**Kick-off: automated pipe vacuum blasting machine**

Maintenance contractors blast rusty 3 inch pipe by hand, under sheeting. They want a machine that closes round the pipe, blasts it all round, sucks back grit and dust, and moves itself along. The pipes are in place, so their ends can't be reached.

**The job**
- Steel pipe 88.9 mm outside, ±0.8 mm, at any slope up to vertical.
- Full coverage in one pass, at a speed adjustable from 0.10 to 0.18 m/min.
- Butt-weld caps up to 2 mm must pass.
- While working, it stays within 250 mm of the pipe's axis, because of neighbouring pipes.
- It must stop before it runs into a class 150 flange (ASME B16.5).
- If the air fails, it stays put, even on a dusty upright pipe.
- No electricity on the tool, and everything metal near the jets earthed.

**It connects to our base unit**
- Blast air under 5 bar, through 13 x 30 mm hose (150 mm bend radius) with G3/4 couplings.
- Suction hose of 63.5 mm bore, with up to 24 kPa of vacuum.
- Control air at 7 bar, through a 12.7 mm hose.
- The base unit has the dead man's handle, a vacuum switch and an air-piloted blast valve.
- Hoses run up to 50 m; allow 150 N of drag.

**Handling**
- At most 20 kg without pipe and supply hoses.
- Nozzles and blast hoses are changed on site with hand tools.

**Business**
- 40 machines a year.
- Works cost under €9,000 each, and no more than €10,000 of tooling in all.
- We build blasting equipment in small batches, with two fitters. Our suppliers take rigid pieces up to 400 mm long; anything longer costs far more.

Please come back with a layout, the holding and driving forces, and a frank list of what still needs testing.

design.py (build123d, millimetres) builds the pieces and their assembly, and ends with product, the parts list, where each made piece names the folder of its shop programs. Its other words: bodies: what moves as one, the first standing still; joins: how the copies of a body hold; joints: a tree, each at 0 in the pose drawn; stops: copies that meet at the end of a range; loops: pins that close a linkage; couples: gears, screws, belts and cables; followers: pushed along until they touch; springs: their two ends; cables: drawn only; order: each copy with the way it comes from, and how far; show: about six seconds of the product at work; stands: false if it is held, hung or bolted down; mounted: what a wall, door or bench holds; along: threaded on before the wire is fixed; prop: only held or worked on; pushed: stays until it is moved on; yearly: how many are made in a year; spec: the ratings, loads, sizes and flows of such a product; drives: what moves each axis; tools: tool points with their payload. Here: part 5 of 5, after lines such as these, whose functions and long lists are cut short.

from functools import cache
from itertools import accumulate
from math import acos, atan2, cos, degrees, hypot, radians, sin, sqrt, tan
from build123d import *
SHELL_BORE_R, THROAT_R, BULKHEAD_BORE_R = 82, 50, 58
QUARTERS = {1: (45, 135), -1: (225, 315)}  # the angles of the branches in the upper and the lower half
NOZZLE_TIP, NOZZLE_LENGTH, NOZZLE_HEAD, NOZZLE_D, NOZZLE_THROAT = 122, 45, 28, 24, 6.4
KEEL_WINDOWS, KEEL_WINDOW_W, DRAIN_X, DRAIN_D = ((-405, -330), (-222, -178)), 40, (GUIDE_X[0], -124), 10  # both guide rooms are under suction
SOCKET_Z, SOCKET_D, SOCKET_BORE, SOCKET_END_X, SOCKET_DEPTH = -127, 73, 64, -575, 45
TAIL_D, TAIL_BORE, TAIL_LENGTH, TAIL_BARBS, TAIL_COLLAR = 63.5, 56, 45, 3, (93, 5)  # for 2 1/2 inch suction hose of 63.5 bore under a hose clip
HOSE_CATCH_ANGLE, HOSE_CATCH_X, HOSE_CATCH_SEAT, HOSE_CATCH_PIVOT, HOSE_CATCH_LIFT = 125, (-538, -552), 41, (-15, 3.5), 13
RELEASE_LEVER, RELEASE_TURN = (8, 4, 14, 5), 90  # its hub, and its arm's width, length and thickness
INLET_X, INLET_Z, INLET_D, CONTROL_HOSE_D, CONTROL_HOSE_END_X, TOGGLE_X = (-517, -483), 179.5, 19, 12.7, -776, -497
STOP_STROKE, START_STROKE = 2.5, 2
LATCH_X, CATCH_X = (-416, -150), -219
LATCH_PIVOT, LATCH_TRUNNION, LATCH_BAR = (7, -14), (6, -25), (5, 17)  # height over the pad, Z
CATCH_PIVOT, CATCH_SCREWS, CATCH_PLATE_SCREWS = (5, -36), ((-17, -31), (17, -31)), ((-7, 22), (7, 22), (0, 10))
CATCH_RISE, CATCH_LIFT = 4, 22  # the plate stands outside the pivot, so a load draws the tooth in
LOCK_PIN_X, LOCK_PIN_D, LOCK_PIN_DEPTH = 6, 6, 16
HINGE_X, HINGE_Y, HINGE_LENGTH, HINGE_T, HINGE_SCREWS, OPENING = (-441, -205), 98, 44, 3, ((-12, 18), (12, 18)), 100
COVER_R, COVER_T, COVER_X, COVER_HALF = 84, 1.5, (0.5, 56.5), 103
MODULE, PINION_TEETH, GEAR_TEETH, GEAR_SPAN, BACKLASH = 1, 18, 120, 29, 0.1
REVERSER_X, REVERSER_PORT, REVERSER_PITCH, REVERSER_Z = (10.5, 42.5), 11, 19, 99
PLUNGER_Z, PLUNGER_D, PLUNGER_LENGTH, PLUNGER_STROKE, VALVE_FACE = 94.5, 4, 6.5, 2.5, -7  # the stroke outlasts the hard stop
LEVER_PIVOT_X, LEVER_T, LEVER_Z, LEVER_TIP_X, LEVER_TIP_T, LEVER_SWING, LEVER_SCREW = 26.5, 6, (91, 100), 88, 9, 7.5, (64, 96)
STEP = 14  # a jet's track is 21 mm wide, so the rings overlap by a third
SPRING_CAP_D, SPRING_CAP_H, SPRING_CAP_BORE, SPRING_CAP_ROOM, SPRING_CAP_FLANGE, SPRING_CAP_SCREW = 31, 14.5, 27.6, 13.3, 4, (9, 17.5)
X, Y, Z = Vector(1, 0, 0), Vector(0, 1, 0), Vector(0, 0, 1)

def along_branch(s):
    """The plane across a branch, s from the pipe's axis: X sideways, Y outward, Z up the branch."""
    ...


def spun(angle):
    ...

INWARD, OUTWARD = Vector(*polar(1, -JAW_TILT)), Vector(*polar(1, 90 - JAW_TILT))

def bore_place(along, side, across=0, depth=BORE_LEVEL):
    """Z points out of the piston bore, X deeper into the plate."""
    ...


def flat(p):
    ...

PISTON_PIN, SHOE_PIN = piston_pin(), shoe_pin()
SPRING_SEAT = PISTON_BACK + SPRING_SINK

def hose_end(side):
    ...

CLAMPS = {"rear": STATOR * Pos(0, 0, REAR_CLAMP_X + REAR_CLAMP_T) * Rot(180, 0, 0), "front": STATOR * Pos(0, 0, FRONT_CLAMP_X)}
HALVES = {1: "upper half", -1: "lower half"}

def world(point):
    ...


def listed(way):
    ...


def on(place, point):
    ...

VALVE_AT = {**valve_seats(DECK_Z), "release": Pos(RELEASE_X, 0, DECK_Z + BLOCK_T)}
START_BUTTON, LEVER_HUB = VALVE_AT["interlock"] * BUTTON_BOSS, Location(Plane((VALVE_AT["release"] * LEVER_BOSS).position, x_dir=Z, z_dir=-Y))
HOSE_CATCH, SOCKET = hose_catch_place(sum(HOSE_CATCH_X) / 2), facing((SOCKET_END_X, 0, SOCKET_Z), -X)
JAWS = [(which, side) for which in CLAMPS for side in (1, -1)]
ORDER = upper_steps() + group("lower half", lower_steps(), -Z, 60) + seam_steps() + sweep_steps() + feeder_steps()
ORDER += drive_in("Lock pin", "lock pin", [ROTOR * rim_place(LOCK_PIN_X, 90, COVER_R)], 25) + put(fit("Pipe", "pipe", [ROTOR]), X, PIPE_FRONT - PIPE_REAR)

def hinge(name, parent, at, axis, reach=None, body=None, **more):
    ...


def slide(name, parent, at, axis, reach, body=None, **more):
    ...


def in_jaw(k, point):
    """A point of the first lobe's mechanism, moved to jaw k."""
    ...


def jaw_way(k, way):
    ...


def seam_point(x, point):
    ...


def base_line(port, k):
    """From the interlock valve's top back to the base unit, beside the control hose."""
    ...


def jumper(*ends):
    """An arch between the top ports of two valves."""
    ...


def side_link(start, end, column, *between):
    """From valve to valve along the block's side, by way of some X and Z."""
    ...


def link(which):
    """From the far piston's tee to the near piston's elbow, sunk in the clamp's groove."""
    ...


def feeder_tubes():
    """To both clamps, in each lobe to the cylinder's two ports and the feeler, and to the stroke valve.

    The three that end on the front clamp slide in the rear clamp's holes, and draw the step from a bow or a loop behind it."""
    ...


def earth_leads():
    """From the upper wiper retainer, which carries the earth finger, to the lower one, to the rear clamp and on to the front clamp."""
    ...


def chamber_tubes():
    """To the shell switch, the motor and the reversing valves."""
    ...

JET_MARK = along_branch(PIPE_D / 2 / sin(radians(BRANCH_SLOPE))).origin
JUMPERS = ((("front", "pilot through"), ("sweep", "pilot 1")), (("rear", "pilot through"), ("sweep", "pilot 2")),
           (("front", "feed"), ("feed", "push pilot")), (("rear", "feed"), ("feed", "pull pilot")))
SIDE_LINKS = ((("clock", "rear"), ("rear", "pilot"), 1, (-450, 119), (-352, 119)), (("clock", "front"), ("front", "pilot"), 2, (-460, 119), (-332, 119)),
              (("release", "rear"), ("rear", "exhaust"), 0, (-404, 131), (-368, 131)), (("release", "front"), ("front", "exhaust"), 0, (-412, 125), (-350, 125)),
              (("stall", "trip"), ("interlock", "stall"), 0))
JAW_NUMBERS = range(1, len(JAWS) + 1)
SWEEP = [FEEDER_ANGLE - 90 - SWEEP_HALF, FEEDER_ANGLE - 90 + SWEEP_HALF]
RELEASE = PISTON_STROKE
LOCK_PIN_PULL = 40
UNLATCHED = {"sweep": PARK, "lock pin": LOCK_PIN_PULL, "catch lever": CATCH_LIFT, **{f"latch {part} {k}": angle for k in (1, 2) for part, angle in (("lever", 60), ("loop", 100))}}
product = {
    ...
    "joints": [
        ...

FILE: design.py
        *[slide(f"plunger {k}", HALVES[1], (x, -LEVER_T / 2, PLUNGER_Z), -Y, [0, PLUNGER_STROKE]) for k, x in enumerate(REVERSER_X, 1)],
        slide("stop button", HALVES[1], (TOGGLE_X, 0, INLET_Z + INLET_D / 2), -Z, [0, STOP_STROKE], holds_by=["Stop button-1", "Stop valve-1"]),
        slide("start button", HALVES[1], START_BUTTON.position, Y, [0, START_STROKE], holds_by=["Start button-1", "Interlock valve-1"]),
        hinge("release lever", HALVES[1], LEVER_HUB.position, -Y, [0, RELEASE_TURN], holds_by=["Release lever-1", "Release valve-1"]),
        slide("lock pin", HALVES[1], (LOCK_PIN_X, -COVER_R, 0), -Y, [0, LOCK_PIN_PULL], comes_out=True, holds_by=["Lock pin-1", "Adapter-1"]),
        # Stopped, the motor is vented, and the handle turns the chamber to its park mark; the torque hinges keep the lower half open
        hinge("opening", HALVES[1], (HINGE_X[0], HINGE_Y, 0), X, [0, OPENING], HALVES[-1], after=UNLATCHED, holds_by=["Lower hinge leaf-1", "Upper hinge leaf-1"]),
        # By hand the lever is lifted first while its loop stays on the keeper, and the slack loop is then swung off
        *[hinge(f"latch lever {k}", HALVES[-1], seam_point(x, LATCH_PIVOT), -X, [0, 60], after={f"latch loop {k}": 100}, holds_by="hand") for k, x in enumerate(LATCH_X, 1)],
        *[hinge(f"latch loop {k}", f"latch lever {k}", seam_point(x, LATCH_TRUNNION), X, slack=True) for k, x in enumerate(LATCH_X, 1)],
        hinge("catch lever", HALVES[-1], seam_point(CATCH_X, CATCH_PIVOT), X, [0, CATCH_LIFT], holds_by=["Catch lever-1", "Catch base-1"]),
        hinge("hose catch lever", HALVES[-1], on(HOSE_CATCH, (HOSE_CATCH_PIVOT[0], 0, HOSE_CATCH_PIVOT[1])), Plane(HOSE_CATCH).y_dir, [0, HOSE_CATCH_LIFT], holds_by=["Hose catch lever-1", "Hose catch-1"]),
        slide("suction tail", HALVES[-1], SOCKET.position, -X, [0, SOCKET_DEPTH + 5], comes_out=True, after={"hose catch lever": HOSE_CATCH_LIFT}, holds_by=["Hose catch lever-1", "Suction tail-1"]),
    ],
    "stops": [*[{"joint": "feed", "at": at, "between": ["Piston rod-1", "Cylinder-1"]} for at in (0, STEP)],
              *[{"joint": f"piston {k}", "at": RELEASE, "between": [f"Piston-{k}", f"Spring cap-{k}"]} for k in JAW_NUMBERS]],
    "loops": [{"between": [f"{part} {k}", f"crank {k}"], "type": "slot", "at": world(in_jaw(k, flat(pin))), "axis": listed(X), "along": listed(jaw_way(k, way))}
              for k in JAW_NUMBERS for part, pin, way in (("piston", PISTON_PIN, OUTWARD), ("shoe", SHOE_PIN, X))],
    "couples": [{"follows": "pinion", "drive": "sweep", "ratio": GEAR_TEETH / PINION_TEETH, "between": ["Pinion-1", "Gear sector-1"]}],
    "followers": [{"joint": "trip lever", "between": ["Trip lever-1", "Rear clamp-1"], "pushed": True},
                  *[{"joint": f"plunger {k}", "between": [f"Plunger-{k}", "Trip lever-1"], "toward": -1} for k in (1, 2)]],
    "springs": [{"copy": f"Clamp spring-{k}", "from": [f"{which} clamp", world((CLAMPS[which] * bore_place(-SPRING_CAP_ROOM, side)).position)],
                 "to": [f"piston {k}", world((CLAMPS[which] * bore_place(SPRING_SEAT, side)).position)]} for k, (which, side) in enumerate(JAWS, 1)],
    # Supply: air only, no current. Control air, 7 bar and 130 Nl/min, runs through the control hose, stop valve, regulator, release valve and interlock valve
    # into the block's gallery (6 bar with the motor running), which feeds the clock, sweep, delay, feed and stall valves and the blast line. Each tube is 4 mm nylon, 10 bar.
    # Stepping: at each end of the sweep a reversing valve shifts the clock valve. Its outputs carry no working air and exhaust freely, so the one that is off stands at 0 bar.
    # Each pilots one delay valve and, through it, one side of the sweep valve, whose exhaust throttles set the motor's speed. A delay valve lets its clamp close at once,
    # opens it (at 5.4 bar) 0.3 s after its pilot comes, and then shifts the feed valve: out with the front clamp open, in with the rear one open.
    # The cylinders' throttles are set for a step of 0.7 s, and to 1.2 bar out (190 N) and 3.3 bar in (450 N): less than a clamp's 575 N, so a blocked feed stalls and doesn't slip.
    # Stopping: the interlock valve opens only by its start button, and holds itself on the enable line, which the base unit (left out) feeds through the dead man's handle and
    # a vacuum switch. It drops when that line or the supply goes, or when the shell switch, a feeler or the stall valve bleeds its pilot. The gallery then vents:
    # motor and feed stop, the springs close both clamps, and the blast line lets the base unit's blast valve shut.
    # The stall valve runs out in 1.5 times a sweep's time, unless the stroke valve resets it as the piston passes mid step. A stalled sweep clocks no step, so it trips on that too.
    # Fitting: the release lever vents the interlock valve's supply and feeds both delay valves' exhausts. Both clamps open, and feed, motor and start have no air until it is turned back.
    # Earth: the finger rides on the blasted pipe, and 2.5 mm2 leads bond both wiper retainers and both clamps to it; the antistatic hoses bond holders and nozzles to the base unit.
    "cables": [*feeder_tubes(), *chamber_tubes(), link("rear"), link("front"), *[jumper(*ends) for ends in JUMPERS], *[side_link(*run) for run in SIDE_LINKS],
               base_line("blast", 0), base_line("enable", 1), *earth_leads()],
    "drives": [
        {"joint": "feed", "by": ["Cylinder-1", "Piston rod-1"], "rated": 450, "peak": 450, "speed": 50},  # both cylinders together, pulling the tool at 3.3 bar; they push the open clamp with 190 N
        {"joint": "sweep", "by": ["Air motor-1", "Motor shaft-1"], "rated": 14, "peak": 21, "speed": 60},  # running and starting torque, less 15 % for tubes and mesh
        *[{"joint": f"piston {k}", "by": [f"{which.title()} clamp-1", f"Piston-{k}"], "rated": 343, "peak": 343, "speed": 70, "brake": True} for k, (which, side) in enumerate(JAWS, 1)],  # a stroke in 0.2 s through its tube
    ],
    "tools": [{"on": "Nozzle-1", "at": world(on(spun(QUARTERS[1][0]), JET_MARK)), "payload_kg": 15}],
    "order": ORDER,
    "show": [
        {"move": {"piston 3": RELEASE, "piston 4": RELEASE, "sweep": SWEEP[0]}, "seconds": 0.5},
        {"move": {"feed": STEP, "sweep": SWEEP[1]}, "seconds": 2},
        {"move": {"piston 3": 0, "piston 4": 0}, "seconds": 0.3},
        {"move": {"piston 1": RELEASE, "piston 2": RELEASE}, "seconds": 0.3},
        {"move": {"feed": 0, "travel": STEP, "sweep": SWEEP[0]}, "seconds": 2},
        {"move": {"piston 1": 0, "piston 2": 0}, "seconds": 0.3},
        {"move": {"sweep": 0}, "seconds": 0.6},
    ],
    "stands": False,
    "mounted": ["Pipe-1"],
    "spec": {
        "grams": 16000,
        "flows": [*[{"of": "air", "bar": 5, "in": world(on(spun(a) * hose_end(side), (0, 0, 4))), "out": world(on(spun(a), along_branch(NOZZLE_TIP + 2).origin)), "bore": 6} for side in HALVES for a in QUARTERS[side]],
                  *[{"of": "air", "bar": 6, "in": world(on(VALVE_AT["interlock"], (0, 0, -2))), "out": world(on(VALVE_AT[valve], (0, 0, -2))), "bore": 3.5} for valve in ("front", "stall")],
                  {"of": "air", "in": world((sum(KEEL_WINDOWS[0]) / 2, 0, -SHELL_BORE_R)), "out": world((SOCKET_END_X - TAIL_LENGTH, 0, SOCKET_Z)), "bore": 35}],
    },
}
